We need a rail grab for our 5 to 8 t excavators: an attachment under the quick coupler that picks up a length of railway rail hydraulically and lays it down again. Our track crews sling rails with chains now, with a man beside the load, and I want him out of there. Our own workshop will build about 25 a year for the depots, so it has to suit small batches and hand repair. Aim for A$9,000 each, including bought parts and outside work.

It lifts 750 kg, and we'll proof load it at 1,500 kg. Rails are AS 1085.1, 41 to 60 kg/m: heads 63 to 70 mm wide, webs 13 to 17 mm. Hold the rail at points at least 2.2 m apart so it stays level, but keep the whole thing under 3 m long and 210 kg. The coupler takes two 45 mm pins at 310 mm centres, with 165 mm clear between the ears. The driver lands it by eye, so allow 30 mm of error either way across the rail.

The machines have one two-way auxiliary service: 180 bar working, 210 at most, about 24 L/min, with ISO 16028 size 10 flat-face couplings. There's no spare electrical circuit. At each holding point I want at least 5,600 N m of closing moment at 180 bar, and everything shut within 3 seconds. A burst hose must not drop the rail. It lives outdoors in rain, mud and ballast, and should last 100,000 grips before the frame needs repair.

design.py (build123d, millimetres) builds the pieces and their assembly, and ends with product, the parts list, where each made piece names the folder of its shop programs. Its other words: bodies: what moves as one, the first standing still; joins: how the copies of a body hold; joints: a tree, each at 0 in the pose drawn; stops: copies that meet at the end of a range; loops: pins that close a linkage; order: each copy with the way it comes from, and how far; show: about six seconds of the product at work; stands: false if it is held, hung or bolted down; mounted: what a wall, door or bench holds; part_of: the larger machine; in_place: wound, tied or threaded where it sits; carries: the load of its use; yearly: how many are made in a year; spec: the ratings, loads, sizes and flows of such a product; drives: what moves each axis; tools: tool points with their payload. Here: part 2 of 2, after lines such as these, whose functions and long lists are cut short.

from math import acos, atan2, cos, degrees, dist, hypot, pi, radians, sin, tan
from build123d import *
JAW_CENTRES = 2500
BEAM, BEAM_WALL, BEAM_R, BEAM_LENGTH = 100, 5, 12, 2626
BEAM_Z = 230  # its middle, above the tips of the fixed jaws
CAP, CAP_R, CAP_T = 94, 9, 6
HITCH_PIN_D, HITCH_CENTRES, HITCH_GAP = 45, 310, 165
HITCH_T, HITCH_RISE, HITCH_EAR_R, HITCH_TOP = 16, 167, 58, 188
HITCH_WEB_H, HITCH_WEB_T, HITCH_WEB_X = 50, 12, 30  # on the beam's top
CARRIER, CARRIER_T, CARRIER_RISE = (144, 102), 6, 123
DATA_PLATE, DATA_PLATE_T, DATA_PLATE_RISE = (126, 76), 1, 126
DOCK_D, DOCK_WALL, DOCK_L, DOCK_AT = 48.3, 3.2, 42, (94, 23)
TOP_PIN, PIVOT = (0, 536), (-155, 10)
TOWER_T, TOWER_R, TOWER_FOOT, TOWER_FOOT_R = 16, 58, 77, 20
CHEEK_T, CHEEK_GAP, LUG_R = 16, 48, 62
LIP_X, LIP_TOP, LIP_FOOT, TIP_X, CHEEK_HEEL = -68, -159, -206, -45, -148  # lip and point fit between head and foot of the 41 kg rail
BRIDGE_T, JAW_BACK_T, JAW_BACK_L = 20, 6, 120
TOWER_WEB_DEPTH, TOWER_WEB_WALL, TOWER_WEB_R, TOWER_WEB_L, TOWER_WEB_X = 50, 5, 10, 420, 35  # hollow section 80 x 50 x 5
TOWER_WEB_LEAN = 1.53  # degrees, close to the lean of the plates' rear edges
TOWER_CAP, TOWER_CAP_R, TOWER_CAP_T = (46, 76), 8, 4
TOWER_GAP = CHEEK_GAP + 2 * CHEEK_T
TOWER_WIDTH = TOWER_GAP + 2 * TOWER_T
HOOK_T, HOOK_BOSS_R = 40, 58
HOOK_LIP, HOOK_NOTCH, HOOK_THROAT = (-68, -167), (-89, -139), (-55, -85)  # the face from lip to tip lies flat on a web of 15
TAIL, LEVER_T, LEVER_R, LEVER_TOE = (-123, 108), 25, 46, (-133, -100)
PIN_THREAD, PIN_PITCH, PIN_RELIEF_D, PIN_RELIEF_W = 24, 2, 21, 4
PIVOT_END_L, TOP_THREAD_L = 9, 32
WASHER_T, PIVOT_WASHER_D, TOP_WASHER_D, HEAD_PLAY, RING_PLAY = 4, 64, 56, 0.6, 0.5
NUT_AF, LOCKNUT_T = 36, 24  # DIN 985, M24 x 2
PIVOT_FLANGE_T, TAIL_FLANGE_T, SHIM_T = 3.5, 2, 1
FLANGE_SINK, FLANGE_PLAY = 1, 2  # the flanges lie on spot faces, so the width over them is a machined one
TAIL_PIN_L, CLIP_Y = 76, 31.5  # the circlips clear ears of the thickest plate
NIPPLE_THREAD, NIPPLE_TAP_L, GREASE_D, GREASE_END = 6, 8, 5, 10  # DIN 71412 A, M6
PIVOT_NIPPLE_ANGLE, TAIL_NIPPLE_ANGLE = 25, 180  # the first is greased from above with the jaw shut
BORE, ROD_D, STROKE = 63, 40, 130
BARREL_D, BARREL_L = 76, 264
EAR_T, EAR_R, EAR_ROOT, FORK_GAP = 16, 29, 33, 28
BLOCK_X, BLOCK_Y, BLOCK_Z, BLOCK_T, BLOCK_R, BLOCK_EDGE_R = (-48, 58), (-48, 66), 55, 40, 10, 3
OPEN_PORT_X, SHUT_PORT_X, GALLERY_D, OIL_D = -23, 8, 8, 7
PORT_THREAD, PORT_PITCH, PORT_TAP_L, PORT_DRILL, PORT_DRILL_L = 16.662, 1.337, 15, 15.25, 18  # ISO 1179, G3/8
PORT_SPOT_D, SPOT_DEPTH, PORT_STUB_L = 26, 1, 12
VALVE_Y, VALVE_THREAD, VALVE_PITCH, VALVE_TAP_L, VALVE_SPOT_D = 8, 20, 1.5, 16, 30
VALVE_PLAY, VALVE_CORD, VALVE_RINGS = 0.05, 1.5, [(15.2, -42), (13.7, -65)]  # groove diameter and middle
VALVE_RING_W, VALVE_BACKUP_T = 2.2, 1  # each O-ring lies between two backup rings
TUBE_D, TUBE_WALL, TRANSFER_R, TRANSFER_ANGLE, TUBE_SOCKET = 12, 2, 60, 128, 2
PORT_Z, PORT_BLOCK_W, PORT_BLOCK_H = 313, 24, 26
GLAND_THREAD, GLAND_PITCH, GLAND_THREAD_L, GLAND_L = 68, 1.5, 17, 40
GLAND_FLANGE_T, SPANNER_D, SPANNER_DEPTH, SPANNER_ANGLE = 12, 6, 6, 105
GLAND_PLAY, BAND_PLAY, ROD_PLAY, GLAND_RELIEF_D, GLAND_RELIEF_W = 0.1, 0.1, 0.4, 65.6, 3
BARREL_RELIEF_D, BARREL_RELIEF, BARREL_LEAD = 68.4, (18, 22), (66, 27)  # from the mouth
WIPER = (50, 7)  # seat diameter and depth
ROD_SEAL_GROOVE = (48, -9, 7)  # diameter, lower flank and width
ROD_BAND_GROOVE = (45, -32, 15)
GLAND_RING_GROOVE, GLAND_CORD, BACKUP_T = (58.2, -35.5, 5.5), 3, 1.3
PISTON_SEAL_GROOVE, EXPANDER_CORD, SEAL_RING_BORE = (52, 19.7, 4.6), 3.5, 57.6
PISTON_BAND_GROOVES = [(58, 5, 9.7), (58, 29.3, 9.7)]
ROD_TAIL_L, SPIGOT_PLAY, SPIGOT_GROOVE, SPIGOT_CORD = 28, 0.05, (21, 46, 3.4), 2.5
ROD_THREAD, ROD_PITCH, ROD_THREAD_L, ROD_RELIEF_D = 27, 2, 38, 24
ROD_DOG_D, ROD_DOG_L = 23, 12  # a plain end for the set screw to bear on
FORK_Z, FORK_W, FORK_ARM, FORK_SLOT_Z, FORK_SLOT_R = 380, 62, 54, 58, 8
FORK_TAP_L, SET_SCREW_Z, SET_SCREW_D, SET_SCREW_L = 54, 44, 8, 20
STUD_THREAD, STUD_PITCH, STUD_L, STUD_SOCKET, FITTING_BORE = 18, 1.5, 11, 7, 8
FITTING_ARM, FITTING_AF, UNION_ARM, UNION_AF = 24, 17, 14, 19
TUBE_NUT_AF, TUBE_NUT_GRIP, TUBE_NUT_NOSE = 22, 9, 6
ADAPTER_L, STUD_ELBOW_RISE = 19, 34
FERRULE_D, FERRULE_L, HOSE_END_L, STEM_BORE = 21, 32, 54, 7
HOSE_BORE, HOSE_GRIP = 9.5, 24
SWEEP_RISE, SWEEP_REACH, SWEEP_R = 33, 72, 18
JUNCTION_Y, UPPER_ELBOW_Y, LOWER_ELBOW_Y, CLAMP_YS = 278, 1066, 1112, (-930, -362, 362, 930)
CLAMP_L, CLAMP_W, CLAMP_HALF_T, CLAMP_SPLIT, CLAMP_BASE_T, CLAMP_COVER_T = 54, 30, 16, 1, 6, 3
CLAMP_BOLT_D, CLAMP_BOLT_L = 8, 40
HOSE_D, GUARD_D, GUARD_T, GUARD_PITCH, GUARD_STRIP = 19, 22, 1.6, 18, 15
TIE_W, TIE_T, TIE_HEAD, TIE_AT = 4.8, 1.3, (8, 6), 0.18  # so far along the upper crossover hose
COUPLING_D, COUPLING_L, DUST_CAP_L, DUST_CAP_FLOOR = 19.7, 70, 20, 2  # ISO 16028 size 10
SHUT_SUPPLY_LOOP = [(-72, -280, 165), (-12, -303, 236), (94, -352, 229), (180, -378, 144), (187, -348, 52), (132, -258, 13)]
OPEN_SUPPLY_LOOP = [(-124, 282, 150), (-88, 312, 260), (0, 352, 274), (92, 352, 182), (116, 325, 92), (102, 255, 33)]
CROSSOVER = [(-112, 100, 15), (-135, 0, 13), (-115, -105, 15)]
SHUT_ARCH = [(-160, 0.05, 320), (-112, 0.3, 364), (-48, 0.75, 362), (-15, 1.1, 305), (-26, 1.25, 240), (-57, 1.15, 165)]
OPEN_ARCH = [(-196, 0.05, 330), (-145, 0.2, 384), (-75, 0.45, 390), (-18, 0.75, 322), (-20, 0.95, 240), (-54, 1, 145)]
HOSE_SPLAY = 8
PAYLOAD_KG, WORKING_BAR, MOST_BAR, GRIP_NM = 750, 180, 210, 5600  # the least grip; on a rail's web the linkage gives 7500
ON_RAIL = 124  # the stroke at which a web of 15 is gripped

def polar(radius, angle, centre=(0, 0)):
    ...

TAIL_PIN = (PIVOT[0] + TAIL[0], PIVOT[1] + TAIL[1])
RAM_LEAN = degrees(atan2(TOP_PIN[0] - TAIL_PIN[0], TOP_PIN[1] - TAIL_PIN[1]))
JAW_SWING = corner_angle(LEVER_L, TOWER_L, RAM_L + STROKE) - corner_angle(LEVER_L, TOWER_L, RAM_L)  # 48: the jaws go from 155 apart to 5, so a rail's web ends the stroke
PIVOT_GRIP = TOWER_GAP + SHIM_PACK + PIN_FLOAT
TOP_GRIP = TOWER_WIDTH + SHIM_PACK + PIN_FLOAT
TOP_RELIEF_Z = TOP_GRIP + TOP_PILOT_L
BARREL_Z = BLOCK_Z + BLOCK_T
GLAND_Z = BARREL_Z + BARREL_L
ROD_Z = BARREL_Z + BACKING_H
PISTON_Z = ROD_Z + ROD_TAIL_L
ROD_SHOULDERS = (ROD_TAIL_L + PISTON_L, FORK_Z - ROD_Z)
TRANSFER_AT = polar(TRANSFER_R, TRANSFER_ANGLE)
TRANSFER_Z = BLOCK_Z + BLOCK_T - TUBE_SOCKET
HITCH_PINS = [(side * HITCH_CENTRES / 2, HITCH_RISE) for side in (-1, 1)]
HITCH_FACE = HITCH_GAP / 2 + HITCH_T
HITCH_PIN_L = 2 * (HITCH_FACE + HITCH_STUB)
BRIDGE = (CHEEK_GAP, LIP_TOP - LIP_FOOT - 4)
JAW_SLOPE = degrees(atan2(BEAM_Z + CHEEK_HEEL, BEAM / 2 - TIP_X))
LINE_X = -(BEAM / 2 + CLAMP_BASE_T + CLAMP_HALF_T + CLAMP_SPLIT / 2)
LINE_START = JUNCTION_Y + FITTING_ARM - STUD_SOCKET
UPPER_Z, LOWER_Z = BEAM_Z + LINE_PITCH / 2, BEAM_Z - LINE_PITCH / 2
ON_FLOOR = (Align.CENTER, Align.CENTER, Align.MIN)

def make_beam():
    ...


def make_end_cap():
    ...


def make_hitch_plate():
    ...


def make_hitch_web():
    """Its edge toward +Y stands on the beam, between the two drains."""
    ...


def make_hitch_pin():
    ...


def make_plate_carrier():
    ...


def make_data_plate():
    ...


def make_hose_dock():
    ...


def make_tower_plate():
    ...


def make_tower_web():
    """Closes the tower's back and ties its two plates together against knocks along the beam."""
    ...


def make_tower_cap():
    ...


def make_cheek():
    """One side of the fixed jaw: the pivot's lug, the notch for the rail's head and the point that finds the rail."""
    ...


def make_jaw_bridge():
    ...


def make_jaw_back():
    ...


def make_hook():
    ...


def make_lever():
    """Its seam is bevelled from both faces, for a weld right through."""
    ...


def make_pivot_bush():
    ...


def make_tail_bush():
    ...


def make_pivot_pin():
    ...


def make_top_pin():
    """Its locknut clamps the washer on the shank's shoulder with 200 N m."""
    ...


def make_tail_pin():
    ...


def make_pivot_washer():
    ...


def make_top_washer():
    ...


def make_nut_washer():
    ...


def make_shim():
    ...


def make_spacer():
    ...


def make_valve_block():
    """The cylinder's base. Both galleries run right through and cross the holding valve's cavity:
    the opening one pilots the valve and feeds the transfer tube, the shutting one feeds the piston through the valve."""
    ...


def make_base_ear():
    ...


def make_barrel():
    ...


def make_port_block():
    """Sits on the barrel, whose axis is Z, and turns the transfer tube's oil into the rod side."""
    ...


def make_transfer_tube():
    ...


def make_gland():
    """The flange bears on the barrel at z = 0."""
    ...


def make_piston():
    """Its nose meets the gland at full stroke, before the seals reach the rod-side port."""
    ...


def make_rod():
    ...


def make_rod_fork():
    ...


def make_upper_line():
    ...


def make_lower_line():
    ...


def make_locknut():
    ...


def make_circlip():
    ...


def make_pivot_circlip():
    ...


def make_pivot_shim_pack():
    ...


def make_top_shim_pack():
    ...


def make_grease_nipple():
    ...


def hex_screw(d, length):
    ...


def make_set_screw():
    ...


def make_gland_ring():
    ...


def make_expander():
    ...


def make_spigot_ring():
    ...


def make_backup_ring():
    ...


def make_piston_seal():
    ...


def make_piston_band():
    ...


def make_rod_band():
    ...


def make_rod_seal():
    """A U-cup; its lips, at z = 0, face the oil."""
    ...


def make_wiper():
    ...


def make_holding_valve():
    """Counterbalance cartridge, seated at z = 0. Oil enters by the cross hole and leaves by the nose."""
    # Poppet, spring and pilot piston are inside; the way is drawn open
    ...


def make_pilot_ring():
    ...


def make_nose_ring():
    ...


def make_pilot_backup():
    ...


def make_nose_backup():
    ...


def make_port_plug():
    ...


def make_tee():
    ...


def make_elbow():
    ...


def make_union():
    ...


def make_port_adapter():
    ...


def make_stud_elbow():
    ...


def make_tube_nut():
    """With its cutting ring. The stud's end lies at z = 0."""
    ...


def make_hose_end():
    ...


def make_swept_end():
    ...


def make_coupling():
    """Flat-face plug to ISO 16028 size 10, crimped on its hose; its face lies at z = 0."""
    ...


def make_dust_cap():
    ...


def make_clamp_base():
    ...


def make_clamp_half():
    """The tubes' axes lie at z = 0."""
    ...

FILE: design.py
def make_clamp_cover():
    with BuildPart() as cover:
        Box(CLAMP_L - 2, CLAMP_W, CLAMP_COVER_T, align=ON_FLOOR)
        fillet(cover.edges().filter_by(Axis.Z), 2)
        Hole(CLAMP_BOLT_D / 2 + 0.5)
    return cover.part


def make_clamp_bolt():
    return hex_screw(CLAMP_BOLT_D, CLAMP_BOLT_L)


# Places. End -1 is clamp A and end 1 is clamp B.

ENDS = SIDES = (-1, 1)
UP, OUT = (0, 0, 1), (-1, 0, 0)
STRAIGHT_MOUTH = Pos(Z=HOSE_END_L)
SWEPT_MOUTH = Location((SWEEP_REACH, 0, SWEEP_RISE), (0, 90, 0))


def facing(at, z_dir, x_dir):
    return Plane(at, x_dir, z_dir).location


def on_beam(y, at=(0, 0), way=-1):
    """A place across the beam at y, with the piece's Z toward way * Y."""
    return facing((at[0], y, BEAM_Z + at[1]), (0, way, 0), (1, 0, 0))


def on_clamp(end, outboard=0, at=(0, 0), way=None):
    """A place at a clamp, so far outboard of its middle; way 1 turns the piece's Z outboard, -1 inboard."""
    return on_beam(end * (JAW_CENTRES / 2 + outboard), at, end * way if way else -1)


def on_ram(end, z=0, turn=0):
    return Location((TAIL_PIN[0], end * JAW_CENTRES / 2, BEAM_Z + TAIL_PIN[1]), (0, RAM_LEAN, 0)) * Location((0, 0, z), (0, 0, turn))


def on_port(end, x, side):
    """A port of the valve block, on its face toward side * Y; the piece's X points up the cylinder."""
    y = BLOCK_Y[side > 0] - side * SPOT_DEPTH
    return on_ram(end) * facing((x, y, BLOCK_Z + BLOCK_T / 2), (0, side, 0), (-tan(radians(HOSE_SPLAY)), 0, 1))


def on_valve(end, z=0):
    return on_ram(end) * facing((BLOCK_X[0] + SPOT_DEPTH - z, VALVE_Y, BLOCK_Z + BLOCK_T / 2), OUT, UP)


def backup_places(z):
    return [on_valve(end, z + (side * (VALVE_RING_W + VALVE_BACKUP_T) - VALVE_BACKUP_T) / 2) for end in ENDS for side in SIDES]


def on_tower_web(end, z=0):
    """The web stands on the beam and leans with the plates' rear edges."""
    return Location((TOWER_WEB_X, end * JAW_CENTRES / 2, BEAM_Z + BEAM / 2), (0, -TOWER_WEB_LEAN, 0)) * Pos(TOWER_WEB_DEPTH / 2, 0, z)


def on_line(y, z, way):
    return facing((LINE_X, y, z), (0, way, 0), UP)


def on_saddle(y, out, way=1):
    return facing((-BEAM / 2 - out, y, BEAM_Z), (-way, 0, 0), UP)


def nipple_place(end, centre, radius, angle):
    return on_clamp(end) * facing((*polar(radius, angle, centre), 0), (*polar(1, angle), 0), UP)


ELBOWS = [(UPPER_ELBOW_Y, UPPER_Z), (LOWER_ELBOW_Y, LOWER_Z)]
TEE_Z, UNION_Z = {-1: UPPER_Z, 1: LOWER_Z}, {-1: LOWER_Z, 1: UPPER_Z}
UNION_Y = JUNCTION_Y + FITTING_ARM - UNION_ARM
TEES = {end: facing((LINE_X, end * JUNCTION_Y, TEE_Z[end]), branch, (0, 1, 0)) for end, branch in zip(ENDS, (UP, OUT))}
COUPLINGS = {end: on_beam(end * (HITCH_FACE + DUST_CAP_FLOOR), DOCK_AT, end) for end in ENDS}

# The studs that the hose ends are screwed to
TEE_BRANCH = {end: TEES[end] * Location((0, 0, FITTING_ARM), (0, 0, -90)) for end in ENDS}
TEE_RUN = {end: on_line(end * (JUNCTION_Y - FITTING_ARM), TEE_Z[end], -end) for end in ENDS}
UNION_RUN = {end: on_line(end * (UNION_Y - UNION_ARM), UNION_Z[end], -end) for end in ENDS}
SHUT_RISER, OPEN_RISER = [{end: Pos(LINE_X, end * y, z + FITTING_ARM) for end in ENDS} for y, z in ELBOWS]
SHUT_STUD = {end: on_port(end, SHUT_PORT_X, -end) * Location((FITTING_ARM, 0, STUD_ELBOW_RISE), (0, 90, 0)) for end in ENDS}
OPEN_STUD = {end: on_port(end, OPEN_PORT_X, -end) * Pos(Z=ADAPTER_L) for end in ENDS}


def hose_line(start, points, finish):
    """A hose's centre line between the mouths of its ferrules; points are measured from the beam's middle."""
    ways = [Plane(start).z_dir, -Plane(finish).z_dir]
    return Edge.make_spline([start.position, *[Vector(x, y, BEAM_Z + z) for x, y, z in points], finish.position], ways, scale=False)


def ram_hose(start, arch, finish):
    y0, y1 = start.position.Y, finish.position.Y
    return hose_line(start, [(x, y0 + share * (y1 - y0), z) for x, share, z in arch], finish)


SUPPLY_HOSE = {-1: hose_line(TEE_BRANCH[-1] * STRAIGHT_MOUTH, SHUT_SUPPLY_LOOP, COUPLINGS[-1] * Pos(Z=COUPLING_L)),
               1: hose_line(TEE_BRANCH[1] * SWEPT_MOUTH, OPEN_SUPPLY_LOOP, COUPLINGS[1] * Pos(Z=COUPLING_L))}
CROSS_HOSE = {end: hose_line(TEE_RUN[end] * STRAIGHT_MOUTH, [(x, end * y, -end * z) for x, y, z in CROSSOVER], UNION_RUN[-end] * STRAIGHT_MOUTH) for end in ENDS}
SHUT_HOSE = {end: ram_hose(SHUT_STUD[end] * STRAIGHT_MOUTH, SHUT_ARCH, SHUT_RISER[end] * STRAIGHT_MOUTH) for end in ENDS}
OPEN_HOSE = {end: ram_hose(OPEN_STUD[end] * SWEPT_MOUTH, OPEN_ARCH, OPEN_RISER[end] * STRAIGHT_MOUTH) for end in ENDS}
TIED = CROSS_HOSE[-1] @ TIE_AT
TIED_WAY = CROSS_HOSE[1].closest_points(TIED)[0] - TIED
ON_TIE = facing(TIED + TIED_WAY / 2, (CROSS_HOSE[-1] % TIE_AT).project_to_plane(Plane((0, 0, 0), z_dir=TIED_WAY)), TIED_WAY)


def rubber_hose(hose):
    """A wire-braid hose, with the ends that lie in its ferrules, drawn from the first of them."""
    line = hose.moved(Pos(-(hose @ 0)))
    start = -(line % 0) * HOSE_GRIP
    with BuildPart() as tube:
        with BuildLine():
            Line(start, line @ 0)
            add(line)
            Line(line @ 1, line @ 1 + (line % 1) * HOSE_GRIP)
        with BuildSketch(Plane(start, z_dir=line % 0)):
            Circle(HOSE_D / 2)
            Circle(HOSE_BORE / 2, mode=Mode.SUBTRACT)
        sweep()
    return tube.part


def make_shut_supply_hose():
    return rubber_hose(SUPPLY_HOSE[-1])


def make_open_supply_hose():
    return rubber_hose(SUPPLY_HOSE[1])


def make_upper_cross_hose():
    return rubber_hose(CROSS_HOSE[-1])


def make_lower_cross_hose():
    return rubber_hose(CROSS_HOSE[1])


def make_shut_hose_a():
    return rubber_hose(SHUT_HOSE[-1])


def make_shut_hose_b():
    return rubber_hose(SHUT_HOSE[1])


def make_open_hose_a():
    return rubber_hose(OPEN_HOSE[-1])


def make_open_hose_b():
    return rubber_hose(OPEN_HOSE[1])


def spiral_guard(hose):
    """A flat strip wound round a hose from ferrule to ferrule, drawn from the first of them."""
    steps, margin = 8, GUARD_STRIP / 2 + 1
    length = hose.length - 2 * margin
    count = round(length / GUARD_PITCH) * steps
    spoke, coil = Plane(hose @ 0, z_dir=hose % 0).x_dir, []
    for k in range(count + 1):
        t = (margin + length * k / count) / hose.length
        way = hose % t
        spoke = (spoke - way * spoke.dot(way)).normalized().rotate(Axis((0, 0, 0), way), 360 / steps)
        coil.append(Plane(hose @ t - hose @ 0 + spoke * (GUARD_D - GUARD_T) / 2, way, way.cross(spoke)))
    corners = [(u * GUARD_STRIP / 2, v * GUARD_T / 2) for u, v in ((-1, -1), (1, -1), (0.8, 1), (-0.8, 1))]
    sections = [[plane.from_local_coords(corner) for corner in corners] for plane in coil]
    faces = [Face(Wire.make_polygon(tip)) for tip in (sections[0], sections[-1])]
    for k in range(0, count, steps):
        rails = [Edge.make_spline(list(rail), parameters=list(range(steps + 1))) for rail in zip(*sections[k:k + steps + 1])]
        faces += [Face.make_surface_from_curves(a, b) for a, b in zip(rails, rails[1:] + rails[:1])]
    with BuildPart() as guard:
        add(Solid(Shell(faces)))
    return guard.part


def make_shut_supply_guard():
    return spiral_guard(SUPPLY_HOSE[-1])


def make_open_supply_guard():
    return spiral_guard(SUPPLY_HOSE[1])


def make_upper_cross_guard():
    return spiral_guard(CROSS_HOSE[-1])


def make_lower_cross_guard():
    return spiral_guard(CROSS_HOSE[1])


def make_shut_guard_a():
    return spiral_guard(SHUT_HOSE[-1])


def make_shut_guard_b():
    return spiral_guard(SHUT_HOSE[1])


def make_open_guard_a():
    return spiral_guard(OPEN_HOSE[-1])


def make_open_guard_b():
    return spiral_guard(OPEN_HOSE[1])


def make_cable_tie():
    """Round both crossover hoses, which lie on X."""
    span = TIED_WAY.length
    with BuildPart() as tie:
        with BuildSketch():
            SlotCenterToCenter(span, GUARD_D + 2 * TIE_T)
            SlotCenterToCenter(span, GUARD_D, mode=Mode.SUBTRACT)
        extrude(amount=TIE_W / 2, both=True)
        with Locations(((span + GUARD_D + TIE_T + TIE_HEAD[1]) / 2, 0)):
            Box(TIE_HEAD[1], TIE_HEAD[1], TIE_HEAD[0])
    return tie.part


def copies(piece, places):
    return [place * piece for place in places]


if __name__ == "__main__":
    clamp_top = CLAMP_BASE_T + 2 * CLAMP_HALF_T + CLAMP_SPLIT
    straight_studs = [*SHUT_STUD.values(), *SHUT_RISER.values(), *OPEN_RISER.values(), *TEE_RUN.values(), *UNION_RUN.values(), TEE_BRANCH[-1]]
    assembly = Compound(children=[
        on_beam(0) * make_beam(),  # Beam-1
        *copies(make_end_cap(), [on_beam(e * (BEAM_LENGTH + CAP_T) / 2) for e in ENDS]),  # End cap
        *copies(make_hitch_plate(), [on_beam(e * (HITCH_GAP + HITCH_T) / 2) for e in ENDS]),  # Hitch plate
        *copies(make_hitch_web(), [facing((s * HITCH_WEB_X, 0, BEAM_Z + (BEAM + HITCH_WEB_H) / 2), OUT, (0, 1, 0)) for s in SIDES]),  # Hitch web
        *copies(make_hitch_pin(), [on_beam(HITCH_PIN_L / 2, at) for at in HITCH_PINS]),  # Hitch pin
        on_beam(-HITCH_FACE - CARRIER_T / 2, (0, CARRIER_RISE)) * make_plate_carrier(),  # Plate carrier-1
        on_beam(-HITCH_FACE - CARRIER_T - DATA_PLATE_T / 2, (0, DATA_PLATE_RISE)) * make_data_plate(),  # Data plate-1
        *copies(make_hose_dock(), [on_beam(e * HITCH_FACE, DOCK_AT, e) for e in ENDS]),  # Hose dock
        *copies(make_tower_plate(), [on_clamp(e, s * (TOWER_GAP + TOWER_T) / 2) for e in ENDS for s in SIDES]),  # Tower plate
        *copies(make_tower_web(), [on_tower_web(e) for e in ENDS]),  # Tower web
        *copies(make_tower_cap(), [on_tower_web(e, TOWER_WEB_L + TOWER_CAP_T / 2) for e in ENDS]),  # Tower cap
        *copies(make_cheek(), [on_clamp(e, s * (CHEEK_GAP + CHEEK_T) / 2) for e in ENDS for s in SIDES]),  # Cheek
        *copies(make_jaw_bridge(), [facing((LIP_X + BRIDGE_T / 2, e * JAW_CENTRES / 2, BEAM_Z + LIP_FOOT + BRIDGE[1] / 2), OUT, (0, 1, 0)) for e in ENDS]),  # Jaw bridge
        *copies(make_jaw_back(), [Location((TIP_X, e * JAW_CENTRES / 2, 0), (0, -JAW_SLOPE, 0)) * Location((JAW_BACK_L / 2 + JAW_BACK_T, 0, JAW_BACK_T), (0, 0, 90)) for e in ENDS]),  # Jaw back
        *copies(make_hook(), [on_clamp(e, 0, PIVOT) for e in ENDS]),  # Hook
        *copies(make_lever(), [on_clamp(e, 0, PIVOT) for e in ENDS]),  # Lever
        *copies(make_pivot_bush(), [on_clamp(e, s * (HOOK_T / 2 - FLANGE_SINK + PIVOT_FLANGE_T), PIVOT, -s) for e in ENDS for s in SIDES]),  # Pivot bush
        *copies(make_tail_bush(), [on_clamp(e, s * (LEVER_T / 2 - FLANGE_SINK + TAIL_FLANGE_T), TAIL_PIN, -s) for e in ENDS for s in SIDES]),  # Tail bush
        *copies(make_grease_nipple(), [nipple_place(e, *at) for e in ENDS for at in ((PIVOT, HOOK_BOSS_R, PIVOT_NIPPLE_ANGLE), (TAIL_PIN, LEVER_R, TAIL_NIPPLE_ANGLE))]),  # Grease nipple
        *copies(make_shim(), [on_clamp(e, s * CHEEK_GAP / 2, PIVOT, -s) for e in ENDS for s in SIDES]),  # Shim
        *copies(make_pivot_pin(), [on_clamp(e, TOWER_GAP / 2, PIVOT, -1) for e in ENDS]),  # Pivot pin
        *copies(make_pivot_washer(), [on_clamp(e, TOWER_GAP / 2, PIVOT, 1) for e in ENDS]),  # Pivot washer
        *copies(make_pivot_shim_pack(), [on_clamp(e, -TOWER_GAP / 2, PIVOT, -1) for e in ENDS]),  # Pivot shim pack
        *copies(make_pivot_circlip(), [on_clamp(e, TOWER_GAP / 2 - PIVOT_GRIP, PIVOT, -1) for e in ENDS]),  # Pivot circlip
        *copies(make_top_pin(), [on_clamp(e, TOWER_WIDTH / 2, TOP_PIN, -1) for e in ENDS]),  # Top pin
        *copies(make_top_washer(), [on_clamp(e, TOWER_WIDTH / 2, TOP_PIN, 1) for e in ENDS]),  # Top washer
        *copies(make_top_shim_pack(), [on_clamp(e, -TOWER_WIDTH / 2, TOP_PIN, -1) for e in ENDS]),  # Top shim pack
        *copies(make_nut_washer(), [on_clamp(e, TOWER_WIDTH / 2 - TOP_GRIP, TOP_PIN, -1) for e in ENDS]),  # Nut washer
        *copies(make_spacer(), [on_clamp(e, s * TOWER_GAP / 2, TOP_PIN, -s) for e in ENDS for s in SIDES]),  # Spacer
        *copies(make_locknut(), [on_clamp(e, TOWER_WIDTH / 2 - TOP_GRIP - WASHER_T, TOP_PIN, -1) for e in ENDS] + [on_ram(e, PISTON_Z) * Rot(X=180) for e in ENDS]),  # Locknut
        *copies(make_tail_pin(), [on_clamp(e, 0, TAIL_PIN) for e in ENDS]),  # Tail pin
        *copies(make_circlip(), [on_clamp(e, s * CLIP_Y, TAIL_PIN, s) for e in ENDS for s in SIDES]),  # Circlip
        *copies(make_valve_block(), [on_ram(e, BLOCK_Z) for e in ENDS]),  # Valve block
        *copies(make_base_ear(), [on_ram(e) * Location((0, s * (FORK_GAP + EAR_T) / 2, 0), (90, 0, 0)) for e in ENDS for s in SIDES]),  # Base ear
        *copies(make_barrel(), [on_ram(e, BARREL_Z, TRANSFER_ANGLE) for e in ENDS]),  # Barrel
        *copies(make_port_block(), [on_ram(e, PORT_Z, TRANSFER_ANGLE) for e in ENDS]),  # Port block
        *copies(make_transfer_tube(), [on_ram(e, TRANSFER_Z) * Pos(*TRANSFER_AT) for e in ENDS]),  # Transfer tube
        *copies(make_gland(), [on_ram(e, GLAND_Z, SPANNER_ANGLE) for e in ENDS]),  # Gland
        *copies(make_wiper(), [on_ram(e, GLAND_Z + GLAND_FLANGE_T - WIPER[1]) for e in ENDS]),  # Wiper
        *copies(make_rod_seal(), [on_ram(e, GLAND_Z + ROD_SEAL_GROOVE[1] + 0.7) for e in ENDS]),  # Rod seal
        *copies(make_rod_band(), [on_ram(e, GLAND_Z + ROD_BAND_GROOVE[1] + 0.1) for e in ENDS]),  # Rod band
        *copies(make_gland_ring(), [on_ram(e, GLAND_Z + GLAND_RING_GROOVE[1] + (GLAND_RING_GROOVE[2] - BACKUP_T) / 2) for e in ENDS]),  # Gland ring
        *copies(make_backup_ring(), [on_ram(e, GLAND_Z + sum(GLAND_RING_GROOVE[1:]) - BACKUP_T) for e in ENDS]),  # Backup ring
        *copies(make_rod(), [on_ram(e, ROD_Z) for e in ENDS]),  # Rod
        *copies(make_spigot_ring(), [on_ram(e, ROD_Z + SPIGOT_GROOVE[1] + SPIGOT_GROOVE[2] / 2) for e in ENDS]),  # Spigot ring
        *copies(make_piston(), [on_ram(e, PISTON_Z) for e in ENDS]),  # Piston
        *copies(make_expander(), [on_ram(e, PISTON_Z + PISTON_SEAL_GROOVE[1] + PISTON_SEAL_GROOVE[2] / 2) for e in ENDS]),  # Expander
        *copies(make_piston_seal(), [on_ram(e, PISTON_Z + PISTON_SEAL_GROOVE[1] + 0.1) for e in ENDS]),  # Piston seal
        *copies(make_piston_band(), [on_ram(e, PISTON_Z + z + 0.1) for e in ENDS for _, z, _ in PISTON_BAND_GROOVES]),  # Piston band
        *copies(make_rod_fork(), [on_ram(e, FORK_Z) for e in ENDS]),  # Rod fork
        *copies(make_set_screw(), [on_ram(e, FORK_Z + SET_SCREW_Z) * facing((-ROD_DOG_D / 2 - SET_SCREW_L, 0, 0), OUT, UP) for e in ENDS]),  # Set screw
        *copies(make_holding_valve(), [on_valve(e) for e in ENDS]),  # Holding valve
        *copies(make_pilot_ring(), [on_valve(e, VALVE_RINGS[0][1]) for e in ENDS]),  # Pilot ring
        *copies(make_nose_ring(), [on_valve(e, VALVE_RINGS[1][1]) for e in ENDS]),  # Nose ring
        *copies(make_pilot_backup(), backup_places(VALVE_RINGS[0][1])),  # Pilot backup
        *copies(make_nose_backup(), backup_places(VALVE_RINGS[1][1])),  # Nose backup
        *copies(make_port_plug(), [on_port(e, x, e) for e in ENDS for x in (OPEN_PORT_X, SHUT_PORT_X)]),  # Port plug
        *copies(make_port_adapter(), [on_port(e, OPEN_PORT_X, -e) for e in ENDS]),  # Port adapter
        *copies(make_stud_elbow(), [on_port(e, SHUT_PORT_X, -e) for e in ENDS]),  # Stud elbow
        *copies(make_clamp_base(), [on_saddle(y, 0) for y in CLAMP_YS]),  # Clamp base
        *copies(make_clamp_half(), [on_saddle(y, -LINE_X - BEAM / 2, s) for s in SIDES for y in CLAMP_YS]),  # Clamp half
        *copies(make_clamp_cover(), [on_saddle(y, clamp_top) for y in CLAMP_YS]),  # Clamp cover
        *copies(make_clamp_bolt(), [on_saddle(y, clamp_top + CLAMP_COVER_T) for y in CLAMP_YS]),  # Clamp bolt
        *copies(make_upper_line(), [on_line(e * LINE_START, UPPER_Z, e) for e in ENDS]),  # Upper line
        *copies(make_lower_line(), [on_line(e * LINE_START, LOWER_Z, e) for e in ENDS]),  # Lower line
        *copies(make_tee(), TEES.values()),  # Tee
        *copies(make_union(), [on_line(e * UNION_Y, UNION_Z[e], e) for e in ENDS]),  # Union
        *copies(make_elbow(), [facing((LINE_X, e * y, z), UP, (0, -e, 0)) for e in ENDS for y, z in ELBOWS]),  # Elbow
        *copies(make_tube_nut(), [on_line(e * (at + way * FITTING_ARM), z, e * way) for e in ENDS for y, z in ELBOWS for at, way in ((JUNCTION_Y, 1), (y, -1))]),  # Tube nut
        *copies(make_hose_end(), straight_studs),  # Hose end
        *copies(make_swept_end(), [*OPEN_STUD.values(), TEE_BRANCH[1]]),  # Swept end
        *copies(make_dust_cap(), [on_beam(e * HITCH_FACE, DOCK_AT, e) for e in ENDS]),  # Dust cap
        *copies(make_coupling(), COUPLINGS.values()),  # Coupling
        Pos(SUPPLY_HOSE[-1] @ 0) * make_shut_supply_hose(),  # Shut supply hose-1
        Pos(SUPPLY_HOSE[1] @ 0) * make_open_supply_hose(),  # Open supply hose-1
        Pos(CROSS_HOSE[-1] @ 0) * make_upper_cross_hose(),  # Upper cross hose-1
        Pos(CROSS_HOSE[1] @ 0) * make_lower_cross_hose(),  # Lower cross hose-1
        Pos(SHUT_HOSE[-1] @ 0) * make_shut_hose_a(),  # Shut hose A-1
        Pos(SHUT_HOSE[1] @ 0) * make_shut_hose_b(),  # Shut hose B-1
        Pos(OPEN_HOSE[-1] @ 0) * make_open_hose_a(),  # Open hose A-1
        Pos(OPEN_HOSE[1] @ 0) * make_open_hose_b(),  # Open hose B-1
        Pos(SUPPLY_HOSE[-1] @ 0) * make_shut_supply_guard(),  # Shut supply guard-1
        Pos(SUPPLY_HOSE[1] @ 0) * make_open_supply_guard(),  # Open supply guard-1
        Pos(CROSS_HOSE[-1] @ 0) * make_upper_cross_guard(),  # Upper cross guard-1
        Pos(CROSS_HOSE[1] @ 0) * make_lower_cross_guard(),  # Lower cross guard-1
        Pos(SHUT_HOSE[-1] @ 0) * make_shut_guard_a(),  # Shut guard A-1
        Pos(SHUT_HOSE[1] @ 0) * make_shut_guard_b(),  # Shut guard B-1
        Pos(OPEN_HOSE[-1] @ 0) * make_open_guard_a(),  # Open guard A-1
        Pos(OPEN_HOSE[1] @ 0) * make_open_guard_b(),  # Open guard B-1
        ON_TIE * make_cable_tie(),  # Cable tie-1
    ])


# The product

YELLOW, ZINC, S355, JAW_PLATE = "#e3ab10 paint", "zinc steel", "structural steel S355", "wear steel 450 HB"
LINE_TUBE = "mild steel S235"  # seamless precision tube E235+N to EN 10305-4
CLAMPS = [(1, -1, "A"), (2, 1, "B")]  # the copies' number, the end and the letter
PUSH = WORKING_BAR / 10 * pi / 4 * BORE ** 2  # newtons


def made(name, material=S355, finish=YELLOW, **more):
    return {name: {"folder": name.lower().replace(" ", "_"), "material": material, "finish": finish, **more}}


def bought(what, material="steel", finish=ZINC, **more):
    return {"bought": what, "material": material, "finish": finish, **more}


def thread(male, d, pitch, start, stop, way=UP, at=(0, 0, 0)):
    return {"male": male, "d": d, "pitch": pitch, "from": list(Vector(at) + Vector(way) * start), "to": list(Vector(at) + Vector(way) * stop)}


def studs(length, *ways, at=(0, 0, 0)):
    return [thread(True, STUD_THREAD, STUD_PITCH, length - STUD_L, length, way, at) for way in ways]


PORT_STUD = thread(True, PORT_THREAD, PORT_PITCH, 0, -PORT_STUB_L)
SWIVEL = [thread(False, STUD_THREAD, STUD_PITCH, -TUBE_NUT_GRIP, 0)]

# Each hose, and the ends that are crimped on it
HOSES = {"Shut supply hose": ["Hose end-11", "Coupling-1"], "Open supply hose": ["Swept end-3", "Coupling-2"],
         "Upper cross hose": ["Hose end-7", "Hose end-10"], "Lower cross hose": ["Hose end-8", "Hose end-9"],
         "Shut hose A": ["Hose end-1", "Hose end-3"], "Shut hose B": ["Hose end-2", "Hose end-4"],
         "Open hose A": ["Swept end-1", "Hose end-5"], "Open hose B": ["Swept end-2", "Hose end-6"]}
GUARDS = {name.replace("hose", "guard"): name for name in HOSES}

PIECES = {
    **made("Beam"), **made("End cap"), **made("Hitch plate"), **made("Hitch web"), **made("Hitch pin", "alloy steel 42CrMo4"),
    **made("Plate carrier"), **made("Data plate", "aluminium 5052-H32", "black paint"),
    **made("Tower plate"),
    **made("Hose dock"), **made("Tower web"), **made("Tower cap"), **made("Cheek", JAW_PLATE), **made("Jaw bridge"), **made("Jaw back"),

    **made("Hook", JAW_PLATE), **made("Lever"),
    **made("Pivot bush", "phosphor bronze", "bronze"),  # 68 MPa at 180 bar
    **made("Tail bush", "case-hardening steel 16MnCr5", "steel"),  # 107 MPa at 180 bar and 125 at 210; hardened and greased, it bears 150 and more
    **made("Pivot pin", "alloy steel 42CrMo4"),  # all 42CrMo4 bar is bought quenched and tempered
    **made("Top pin", "alloy steel 42CrMo4", threads=[thread(True, PIN_THREAD, PIN_PITCH, TOP_RELIEF_Z + PIN_RELIEF_W, TOP_GRIP + TOP_THREAD_L)]),
    **made("Tail pin", "alloy steel 42CrMo4"),
    **made("Pivot washer"), **made("Top washer"), **made("Nut washer"), **made("Spacer"), **made("Shim", "stainless steel 304", "stainless steel"),
    **made("Valve block"), **made("Base ear"), **made("Port block"), **made("Transfer tube"),
    **made("Barrel", threads=[thread(False, GLAND_THREAD, GLAND_PITCH, BARREL_L, BARREL_L - BARREL_RELIEF[0])]),
    **made("Gland", "ductile iron", threads=[thread(True, GLAND_THREAD, GLAND_PITCH, -GLAND_RELIEF_W, -GLAND_THREAD_L)]),
    **made("Piston", "ductile iron", "steel"),
    **made("Rod", "steel C45", "chrome", threads=[thread(True, ROD_THREAD, ROD_PITCH, ROD_SHOULDERS[1] + PIN_RELIEF_W, ROD_SHOULDERS[1] + ROD_THREAD_L),
                                                thread(True, PIN_THREAD, PIN_PITCH, 0, ROD_TAIL_L + 1)]),
    **made("Rod fork", "alloy steel 42CrMo4", threads=[thread(False, ROD_THREAD, ROD_PITCH, 0, FORK_TAP_L),
                                                       thread(False, SET_SCREW_D, 1.25, FORK_ARM / 2, ROD_THREAD / 2, OUT, (0, 0, SET_SCREW_Z))]),
    **made("Upper line", LINE_TUBE, ZINC), **made("Lower line", LINE_TUBE, ZINC),  # plated like their fittings; 12 x 1.5 is rated for 300 bar, pulsing
    "Locknut": bought("nylon-insert locknut DIN 985 M24x2", finish=YELLOW, threads=[thread(False, PIN_THREAD, PIN_PITCH, 0, LOCKNUT_T)]),
    "Set screw": {"bought": "ISO4017 M8x20 with pre-applied thread lock to DIN 267-27", "finish": YELLOW},
    "Circlip": bought("circlip DIN 471 25 x 1.2", "spring steel", YELLOW, flexible=True),
    "Pivot circlip": bought("circlip DIN 471 35 x 1.5", "spring steel", YELLOW, flexible=True),
    "Pivot shim pack": bought("shim washers DIN 988 35 x 45, stacked to suit", finish=YELLOW),
    "Top shim pack": bought("shim washers DIN 988 30 x 42, stacked to suit", finish=YELLOW),
    "Grease nipple": bought("grease nipple DIN 71412 A M6", threads=[thread(True, NIPPLE_THREAD, 1, 0, -5.5)]),
    "Wiper": bought("press-in rod wiper 40 x 50 x 7", "rubber NBR", "black rubber"),
    "Rod seal": bought("polyurethane U-cup rod seal 40 x 48 x 6.3, 400 bar", "TPU", "#2a62b8 plastic"),
    "Rod band": bought("fabric-reinforced guide tape 15 x 2.5 for a rod of 40", "phenolic laminate", "#b07a4a plastic"),
    "Gland ring": {"bought": "ORING 58x3", "material": "rubber NBR"},
    "Backup ring": bought("split backup ring 58.2 x 63 x 1.3", "PTFE", "white plastic", flexible=True),
    "Spigot ring": {"bought": "ORING 21x2.5", "material": "rubber NBR"},
    "Expander": {"bought": "ORING 52x3.5", "material": "rubber NBR"},
    "Piston seal": bought("polyurethane piston seal ring for a bore of 63, 400 bar", "TPU", "#2a62b8 plastic"),
    "Piston band": bought("fabric-reinforced guide tape 9.7 x 2.5 for a bore of 63", "phenolic laminate", "#b07a4a plastic"),
    "Holding valve": bought("counterbalance valve cartridge M20x1.5 with captive collar seal, 3:1 pilot, set to 270 bar, 350 bar", finish=YELLOW, grams=160,
                            threads=[thread(True, VALVE_THREAD, VALVE_PITCH, 0, -PORT_STUB_L)]),
    "Pilot ring": {"bought": "ORING 15x1.5", "material": "rubber NBR"},
    "Nose ring": {"bought": "ORING 13.5x1.5", "material": "rubber NBR"},
    "Pilot backup": bought("split backup ring 15.2 x 17.5 x 1", "PTFE", "white plastic", flexible=True),
    "Nose backup": bought("split backup ring 13.7 x 16 x 1", "PTFE", "white plastic", flexible=True),
    "Port plug": bought("socket plug G3/8 with captive seal, 400 bar", finish=YELLOW, threads=[PORT_STUD]),
    "Port adapter": bought("straight stud fitting 12L G3/8 with captive seal, 400 bar", threads=[PORT_STUD, *studs(ADAPTER_L, UP)]),
    "Stud elbow": bought("adjustable stud elbow fitting 12L G3/8, 315 bar", threads=[PORT_STUD, *studs(FITTING_ARM, (1, 0, 0), at=(0, 0, STUD_ELBOW_RISE))]),
    "Tee": bought("tee fitting DIN 2353 12L, 315 bar", threads=studs(FITTING_ARM, (1, 0, 0), OUT, UP)),
    "Elbow": bought("elbow fitting DIN 2353 12L, 315 bar", threads=studs(FITTING_ARM, (1, 0, 0), UP)),
    "Union": bought("union fitting DIN 2353 12L, 315 bar", threads=studs(UNION_ARM, UP, (0, 0, -1))),
    "Tube nut": bought("tube nut with cutting ring DIN 2353 12L", threads=SWIVEL),
    "Hose end": bought("crimped hose end DKOL 12L, straight, for 3/8 hose, 350 bar", threads=SWIVEL),
    "Swept end": bought("crimped hose end DKOL 12L, 90 degrees, for 3/8 hose, 350 bar", threads=SWIVEL),
    "Coupling": bought("flat-face quick coupling ISO 16028 size 10 with hose tail, 350 bar"),
    "Dust cap": bought("parking dust cap for a size 10 coupling", "rubber NBR", "black rubber"),
    "Clamp base": bought("weld plate for a twin pipe clamp, M8", "mild steel S235", YELLOW, threads=[thread(False, CLAMP_BOLT_D, 1.25, CLAMP_BASE_T + 7, 0)]),
    "Clamp half": bought("half of a twin pipe clamp 2 x 12", "PP", "#1d5a4c plastic"),
    "Clamp cover": bought("cover plate for a twin pipe clamp"),
    "Clamp bolt": {"bought": "ISO4017 M8x40"},
    "Cable tie": bought("cable tie 200 x 4.8, cut off at its head", "PA6", "black plastic", flexible=True),
    **{name: bought(f"compact two-wire hydraulic hose 3/8, 350 bar, bend radius 65, cut as the {name.lower()}", "rubber NBR", "black rubber") for name in HOSES},
    **{name: bought(f"spiral guard {GUARD_D}, cut for the {hose.lower()}", "HDPE", "black plastic", flexible=True) for name, hose in GUARDS.items()},
}


def one(n, *names):
    return [f"{name}-{n}" for name in names]


def pair(n, *names):
    """The n-th pair of copies of each piece."""
    return [f"{name}-{k}" for name in names for k in (2 * n - 1, 2 * n)]


def point(vector):
    return [round(v, 3) for v in vector]


def z_of(place, sign=1):
    return [round(v, 6) for v in Plane(place).z_dir * sign]


def put(names, way=None, travel=0):
    step = {"put": [names] if isinstance(names, str) else names}
    return {**step, "from": list(way), "travel": travel} if way else step


def wound(*names):
    return {"put": list(names), "in_place": "wound"}


def group(name, *steps):
    return {"group": name, "steps": list(steps)}


def clamp_bodies(n, end, c):
    """A cylinder's two hoses are crimped at the barrel and at the beam, and bend between them, to a radius of 77 at the least."""
    return {f"jaw {c}": one(n, "Hook", "Lever") + pair(n, "Pivot bush", "Tail bush", "Grease nipple"),
            f"barrel {c}": one(n, "Valve block", "Barrel", "Port block", "Transfer tube", "Gland", "Wiper", "Rod seal", "Rod band", "Gland ring", "Backup ring",
                               "Holding valve", "Pilot ring", "Nose ring", "Port adapter", "Stud elbow", "Hose end", "Swept end", "Tail pin")
            + pair(n, "Base ear", "Port plug", "Circlip", "Pilot backup", "Nose backup")
            + one(1, f"Shut hose {c}", f"Open hose {c}", f"Shut guard {c}", f"Open guard {c}"),
            f"rod {c}": one(n, "Rod", "Piston", "Spigot ring", "Expander", "Piston seal", "Rod fork", "Set screw") + pair(n, "Piston band") + [f"Locknut-{n + 2}"]}


def clamp_joints(n, end, c):
    return [{"name": f"jaw {c}", "type": "hinge", "on": "frame", "moves": f"jaw {c}", "at": point(on_clamp(end, 0, PIVOT).position), "axis": [0, -1, 0], "range": [0, JAW_SWING]},
            {"name": f"tail {c}", "type": "hinge", "on": f"jaw {c}", "moves": f"barrel {c}", "at": point(on_ram(end).position), "axis": [0, 1, 0]},
            {"name": f"cylinder {c}", "type": "slide", "on": f"barrel {c}", "moves": f"rod {c}", "at": point(on_ram(end, GLAND_Z).position), "axis": z_of(on_ram(end)), "range": [0, STROKE]}]


def clamp_joins(n, end, c):
    """MIG fillet welds with 8 mm legs, 5 on the beam and 3 on caps and washers. The toes where the cheeks leave the towers are ground smooth.
    Tower web: its two front corners are filled flush from the tower's open front, and 5 mm fillets join its sides to the plates' rear edges, all along.
    Hitch pins: 6 mm fillets round the stubs, outside the plates only; preheated, and cooled slowly under blankets.
    Lever: welded from one side, ground back to sound metal and welded from the other; both ends are ground to run out on the hook.
    Barrel: a TIG root on the block's spigot, then filled. Port block and transfer tube: TIG fillets of 3 mm."""
    towers, cheeks, hitch = pair(n, "Tower plate"), pair(n, "Cheek"), f"Hitch plate-{n}"
    welds = [(name, "Beam-1") for name in towers + cheeks + pair(n, "Clamp base") + one(n, "End cap", "Hitch plate", "Hitch web", "Tower web")]
    welds += [*zip(towers, cheeks), *[(f"Tower web-{n}", name) for name in towers], *[(bar, name) for name in cheeks for bar in one(n, "Jaw bridge", "Jaw back")]]
    welds += [(name, hitch) for name in pair(1, "Hitch web", "Hitch pin") + one(n, "Hose dock")]
    welds += [(name, f"Valve block-{n}") for name in pair(n, "Base ear") + one(n, "Barrel", "Transfer tube")]
    welds += [(f"Pivot washer-{n}", cheeks[1]), (f"Top washer-{n}", towers[1])]
    welds += [one(n, "Tower cap", "Tower web"), one(n, "Lever", "Hook"), one(n, "Port block", "Barrel"), one(n, "Port block", "Transfer tube")]
    pressed = [(name, f"Hook-{n}") for name in pair(n, "Pivot bush")] + [(name, f"Lever-{n}") for name in pair(n, "Tail bush")]
    pressed += [one(n, "Wiper", "Gland"), one(n, "Rod seal", "Gland"), one(n, "Dust cap", "Hose dock"), one(n, "Coupling", "Dust cap")]  # the rod seal is folded into its groove
    bitten = [(name, line) for k, line in enumerate(one(n, "Upper line", "Lower line")) for name in pair(2 * n - 1 + k, "Tube nut")]  # the nut turns; only its cutting ring bites
    kinds = {"weld": welds, "press": pressed, "crimp": bitten}
    return [[*two, kind] for kind, twos in kinds.items() for two in twos]


def frame_steps(n, end, c):
    out, (inner_plate, outer_plate), (inner_cheek, outer_cheek) = (0, end, 0), pair(n, "Tower plate"), pair(n, "Cheek")
    return [put(f"Hose dock-{n}", out, 30), put(pair(n, "Clamp base"), OUT, 30),
            put(inner_plate, out, 150), put(inner_cheek, out, 150), put(one(n, "Jaw bridge", "Jaw back"), out, 100), put(outer_cheek, out, 100),
            put(f"Tower web-{n}", (1, 0, 0), 60), put(f"Tower cap-{n}", UP, 30), put(outer_plate, out, 60), put(one(n, "End cap", "Pivot washer", "Top washer"), out, 30)]


def clamp_steps(n, end, c):
    """The fork goes on the rod first, against a key in the rod's end; held by the fork, the rod then takes the piston's nut.
    Fork and gland go in with thread locker, as do the pipe clamps' bolts; the set screw is bought with its own."""
    out, back, up, down = (0, end, 0), (0, -end, 0), z_of(on_ram(end)), z_of(on_ram(end), -1)
    front = z_of(on_valve(end))
    inner, outer = 2 * n - 1, 2 * n
    return [
        group(f"jaw {c}", put(f"Hook-{n}"), put(f"Lever-{n}", OUT, 100),
              put(one(inner, "Pivot bush", "Tail bush"), back, 40), put(one(outer, "Pivot bush", "Tail bush"), out, 40),
              put(f"Grease nipple-{inner}", z_of(nipple_place(end, PIVOT, HOOK_BOSS_R, PIVOT_NIPPLE_ANGLE)), 20), put(f"Grease nipple-{outer}", OUT, 20)),
        group(f"gland {c}", put(f"Gland-{n}"), wound(f"Rod band-{n}"), put(f"Rod seal-{n}", up, 40), put(f"Wiper-{n}", up, 20),
              put(f"Backup ring-{n}", down, 20), put(f"Gland ring-{n}", down, 20)),
        group(f"piston {c}", put(f"Piston-{n}"), put(f"Expander-{n}", down, 40), put(f"Piston seal-{n}", down, 40), wound(*pair(n, "Piston band"))),
        group(f"rod {c}", put(f"Rod-{n}"), put(f"Rod fork-{n}", up, 70), put(f"Set screw-{n}", front, 30), put(f"@gland {c}", down, 320),
              put(f"Spigot ring-{n}", down, 60), put(f"@piston {c}", down, 130), put(f"Locknut-{n + 2}", down, 40)),
        group(f"valve {c}", put(f"Holding valve-{n}"),
              *[put(name, z_of(on_valve(end), -1), 40) for seal in ("Pilot", "Nose") for name in (f"{seal} backup-{outer}", f"{seal} ring-{n}", f"{seal} backup-{inner}")]),
        group(f"tube {c}", put(f"Barrel-{n}"), put(f"Port block-{n}", up, 80)),
        group(f"cylinder {c}", put(f"Valve block-{n}"), put(pair(n, "Base ear"), down, 30), put(f"Transfer tube-{n}", up, 30), put(f"@tube {c}", up, 30), put(f"@rod {c}", up, 300),
              put(f"@valve {c}", front, 90), put(pair(n, "Port plug"), out, 30), put(f"Stud elbow-{n}", back, 30), put(f"Port adapter-{n}", back, 30)),
        put(f"@jaw {c}", OUT, 200), put(pair(n, "Shim"), UP, 120), put(f"Pivot pin-{n}", out, 140), put(f"Pivot shim pack-{n}", back, 20), put(f"Pivot circlip-{n}", back, 20),
        put(f"@cylinder {c}", front, 200), put(f"Tail pin-{n}", out, 100), put(f"Circlip-{inner}", back, 20), put(f"Circlip-{outer}", out, 20),
        put(pair(n, "Spacer"), UP, 100), put(f"Top pin-{n}", out, 170), put(f"Top shim pack-{n}", back, 50), put(f"Nut washer-{n}", back, 50), put(f"Locknut-{n}", back, 50)]


def line_steps(n, end, c):
    out, back, steps = (0, end, 0), (0, -end, 0), []
    for k, (line, junction) in enumerate(zip(one(n, "Upper line", "Lower line"), one(n, "Tee", "Union")[::-end])):
        near, far = pair(2 * n - 1 + k, "Tube nut")
        steps += [group(line.lower(), put(line), put(near, back, 30), put(far, out, 30), put(junction, back, 30), put(f"Elbow-{2 * n - 1 + k}", out, 30)),
                  put(f"@{line.lower()}", OUT, 60)]
    return steps


def hose_steps(n, end, c):
    out, back = (0, end, 0), (0, -end, 0)
    return [put(f"Hose end-{n}", z_of(SHUT_STUD[end]), 20), put(f"Swept end-{n}", back, 20), put([f"Hose end-{n + 2}", f"Hose end-{n + 4}"], UP, 20),
            put([f"Hose end-{n + 6}", f"Hose end-{n + 8}"], back, 20), put("Hose end-11" if end < 0 else "Swept end-3", z_of(TEE_BRANCH[end]), 20),
            put(f"Dust cap-{n}", out, 60), put(f"Coupling-{n}", out, 60)]


def oil_ways(n, end, c):
    """From each hose end on the beam, through hose and valve block, to its side of the piston."""
    ways = [(SHUT_RISER[end] * STRAIGHT_MOUTH, ROD_Z + ROD_TAIL_L / 2), (OPEN_RISER[end] * STRAIGHT_MOUTH, PORT_Z)]
    return [{"of": "hydraulic oil", "bar": MOST_BAR, "in": point((mouth * Pos(Z=-8)).position),
             "out": point((on_ram(end, z) * Pos(X=(BORE + ROD_D) / 4)).position), "bore": 4} for mouth, z in ways]


def at_both(steps):
    return [item for clamp in CLAMPS for item in steps(*clamp)]


product = {
    "name": "Hydraulic excavator rail grab attachment",
    "yearly": 25,
    "pieces": PIECES,
    "bodies": {"frame": ["Beam-1"], **clamp_bodies(*CLAMPS[0]), **clamp_bodies(*CLAMPS[1])},
    "joins": [*at_both(clamp_joins), ["Plate carrier-1", "Hitch plate-1", "weld"], ["Data plate-1", "Plate carrier-1", "glue"],
              *[[f"{hose}-1", tail, "crimp"] for hose, tails in HOSES.items() for tail in tails],
              *[[*one(1, guard, hose), "tie"] for guard, hose in GUARDS.items()],
              *[[*one(1, "Cable tie", f"{level} cross guard"), "tie"] for level in ("Upper", "Lower")]],
    "joints": at_both(clamp_joints),
    "loops": [{"between": [f"rod {c}", "frame"], "at": point(on_clamp(end, 0, TOP_PIN).position), "axis": [0, 1, 0]} for n, end, c in CLAMPS],
    "stops": [{"joint": f"cylinder {c}", "at": at, "between": one(n, *two)} for n, end, c in CLAMPS
              for at, two in ((0, ("Rod", "Valve block")), (STROKE, ("Piston", "Gland")))],
    # Supply: the carrier's two-way auxiliary service, 180 bar (210 at most) and 24 L/min. There are no electrics, encoders or sensors.
    # Shut: coupling 1, supply hose, tee 1, upper lines and crossover, elbows, hoses, stud elbows, holding valves, piston sides.
    # Open: coupling 2, supply hose, tee 2, lower lines and crossover, elbows, hoses, adapters, valve pilots, transfer tubes, rod sides.
    # Stop: the carrier's valve or safety lever cuts the flow, and the holding valves keep the jaws shut. Hoses: 3/8 inch, 350 bar.
    # 12 L/min to each cylinder shuts its jaw in 2 s; the holding valve is the brake
    "drives": [{"joint": f"cylinder {c}", "by": one(n, "Barrel", "Piston"), "rated": round(PUSH, -3),
                "peak": round(PUSH * MOST_BAR / WORKING_BAR, -3), "speed": 64, "brake": True} for n, end, c in CLAMPS],
    "tools": [{"on": f"Hook-{n}", "at": point((on_clamp(end, 0, PIVOT) * Pos(*HOOK_LIP)).position), "payload_kg": PAYLOAD_KG / 2} for n, end, c in CLAMPS],
    "order": [put("Beam-1"), put(pair(1, "Hitch web"), UP, 30), *[put(f"Hitch plate-{n}", (0, end, 0), BEAM_LENGTH / 2) for n, end, c in CLAMPS],
              put(pair(1, "Hitch pin"), (0, -1, 0), 250), put("Plate carrier-1", (0, -1, 0), 30), *at_both(frame_steps),
              *at_both(clamp_steps),
              put([f"Clamp half-{k}" for k in range(1, 5)], OUT, 30), *at_both(line_steps), put([f"Clamp half-{k}" for k in range(5, 9)], OUT, 30),
              *[put([f"{name}-{k}" for k in range(1, 5)], OUT, 60) for name in ("Clamp cover", "Clamp bolt")],
              *at_both(hose_steps), *[{"put": one(1, name), "in_place": "threaded"} for name in HOSES],
              *[wound(f"{name}-1") for name in GUARDS], {"put": ["Cable tie-1"], "in_place": "tied"}, put("Data plate-1", (0, -1, 0), 20)],
    "show": [{"move": {"cylinder A": a * ON_RAIL, "cylinder B": b * ON_RAIL}, "seconds": seconds}
             for a, b, seconds in ((0.5, 0, 1), (0.5, 0.5, 1), (1, 1, 1), (1, 1, 1), (0, 0, 2))],
    "stands": False, "mounted": pair(1, "Hitch pin"), "part_of": "excavator",
    "carries": [{"on": [*pair(1, "Cheek", "Hook"), *pair(2, "Cheek")], "newtons": round(PAYLOAD_KG * 9.81)}],
    "spec": {"grams": 170000, "size": [None, BEAM_LENGTH + 2 * CAP_T, None], "mates": [[f"Valve block-{n}", "G3/8"] for n, end, c in CLAMPS],
             "loads": [{"in": f"Barrel-{n}", "bar": MOST_BAR} for n, end, c in CLAMPS] + [{"joint": f"cylinder {c}", "newtons": round(PUSH)} for n, end, c in CLAMPS],
             "work": [{"drive": f"cylinder {c}", "by": "fluid", "out": f"jaw {c}", "travel": 46, "newtons": GRIP_NM * 1000, "rated": round(PUSH)} for n, end, c in CLAMPS],
             "flows": at_both(oil_ways)},
}
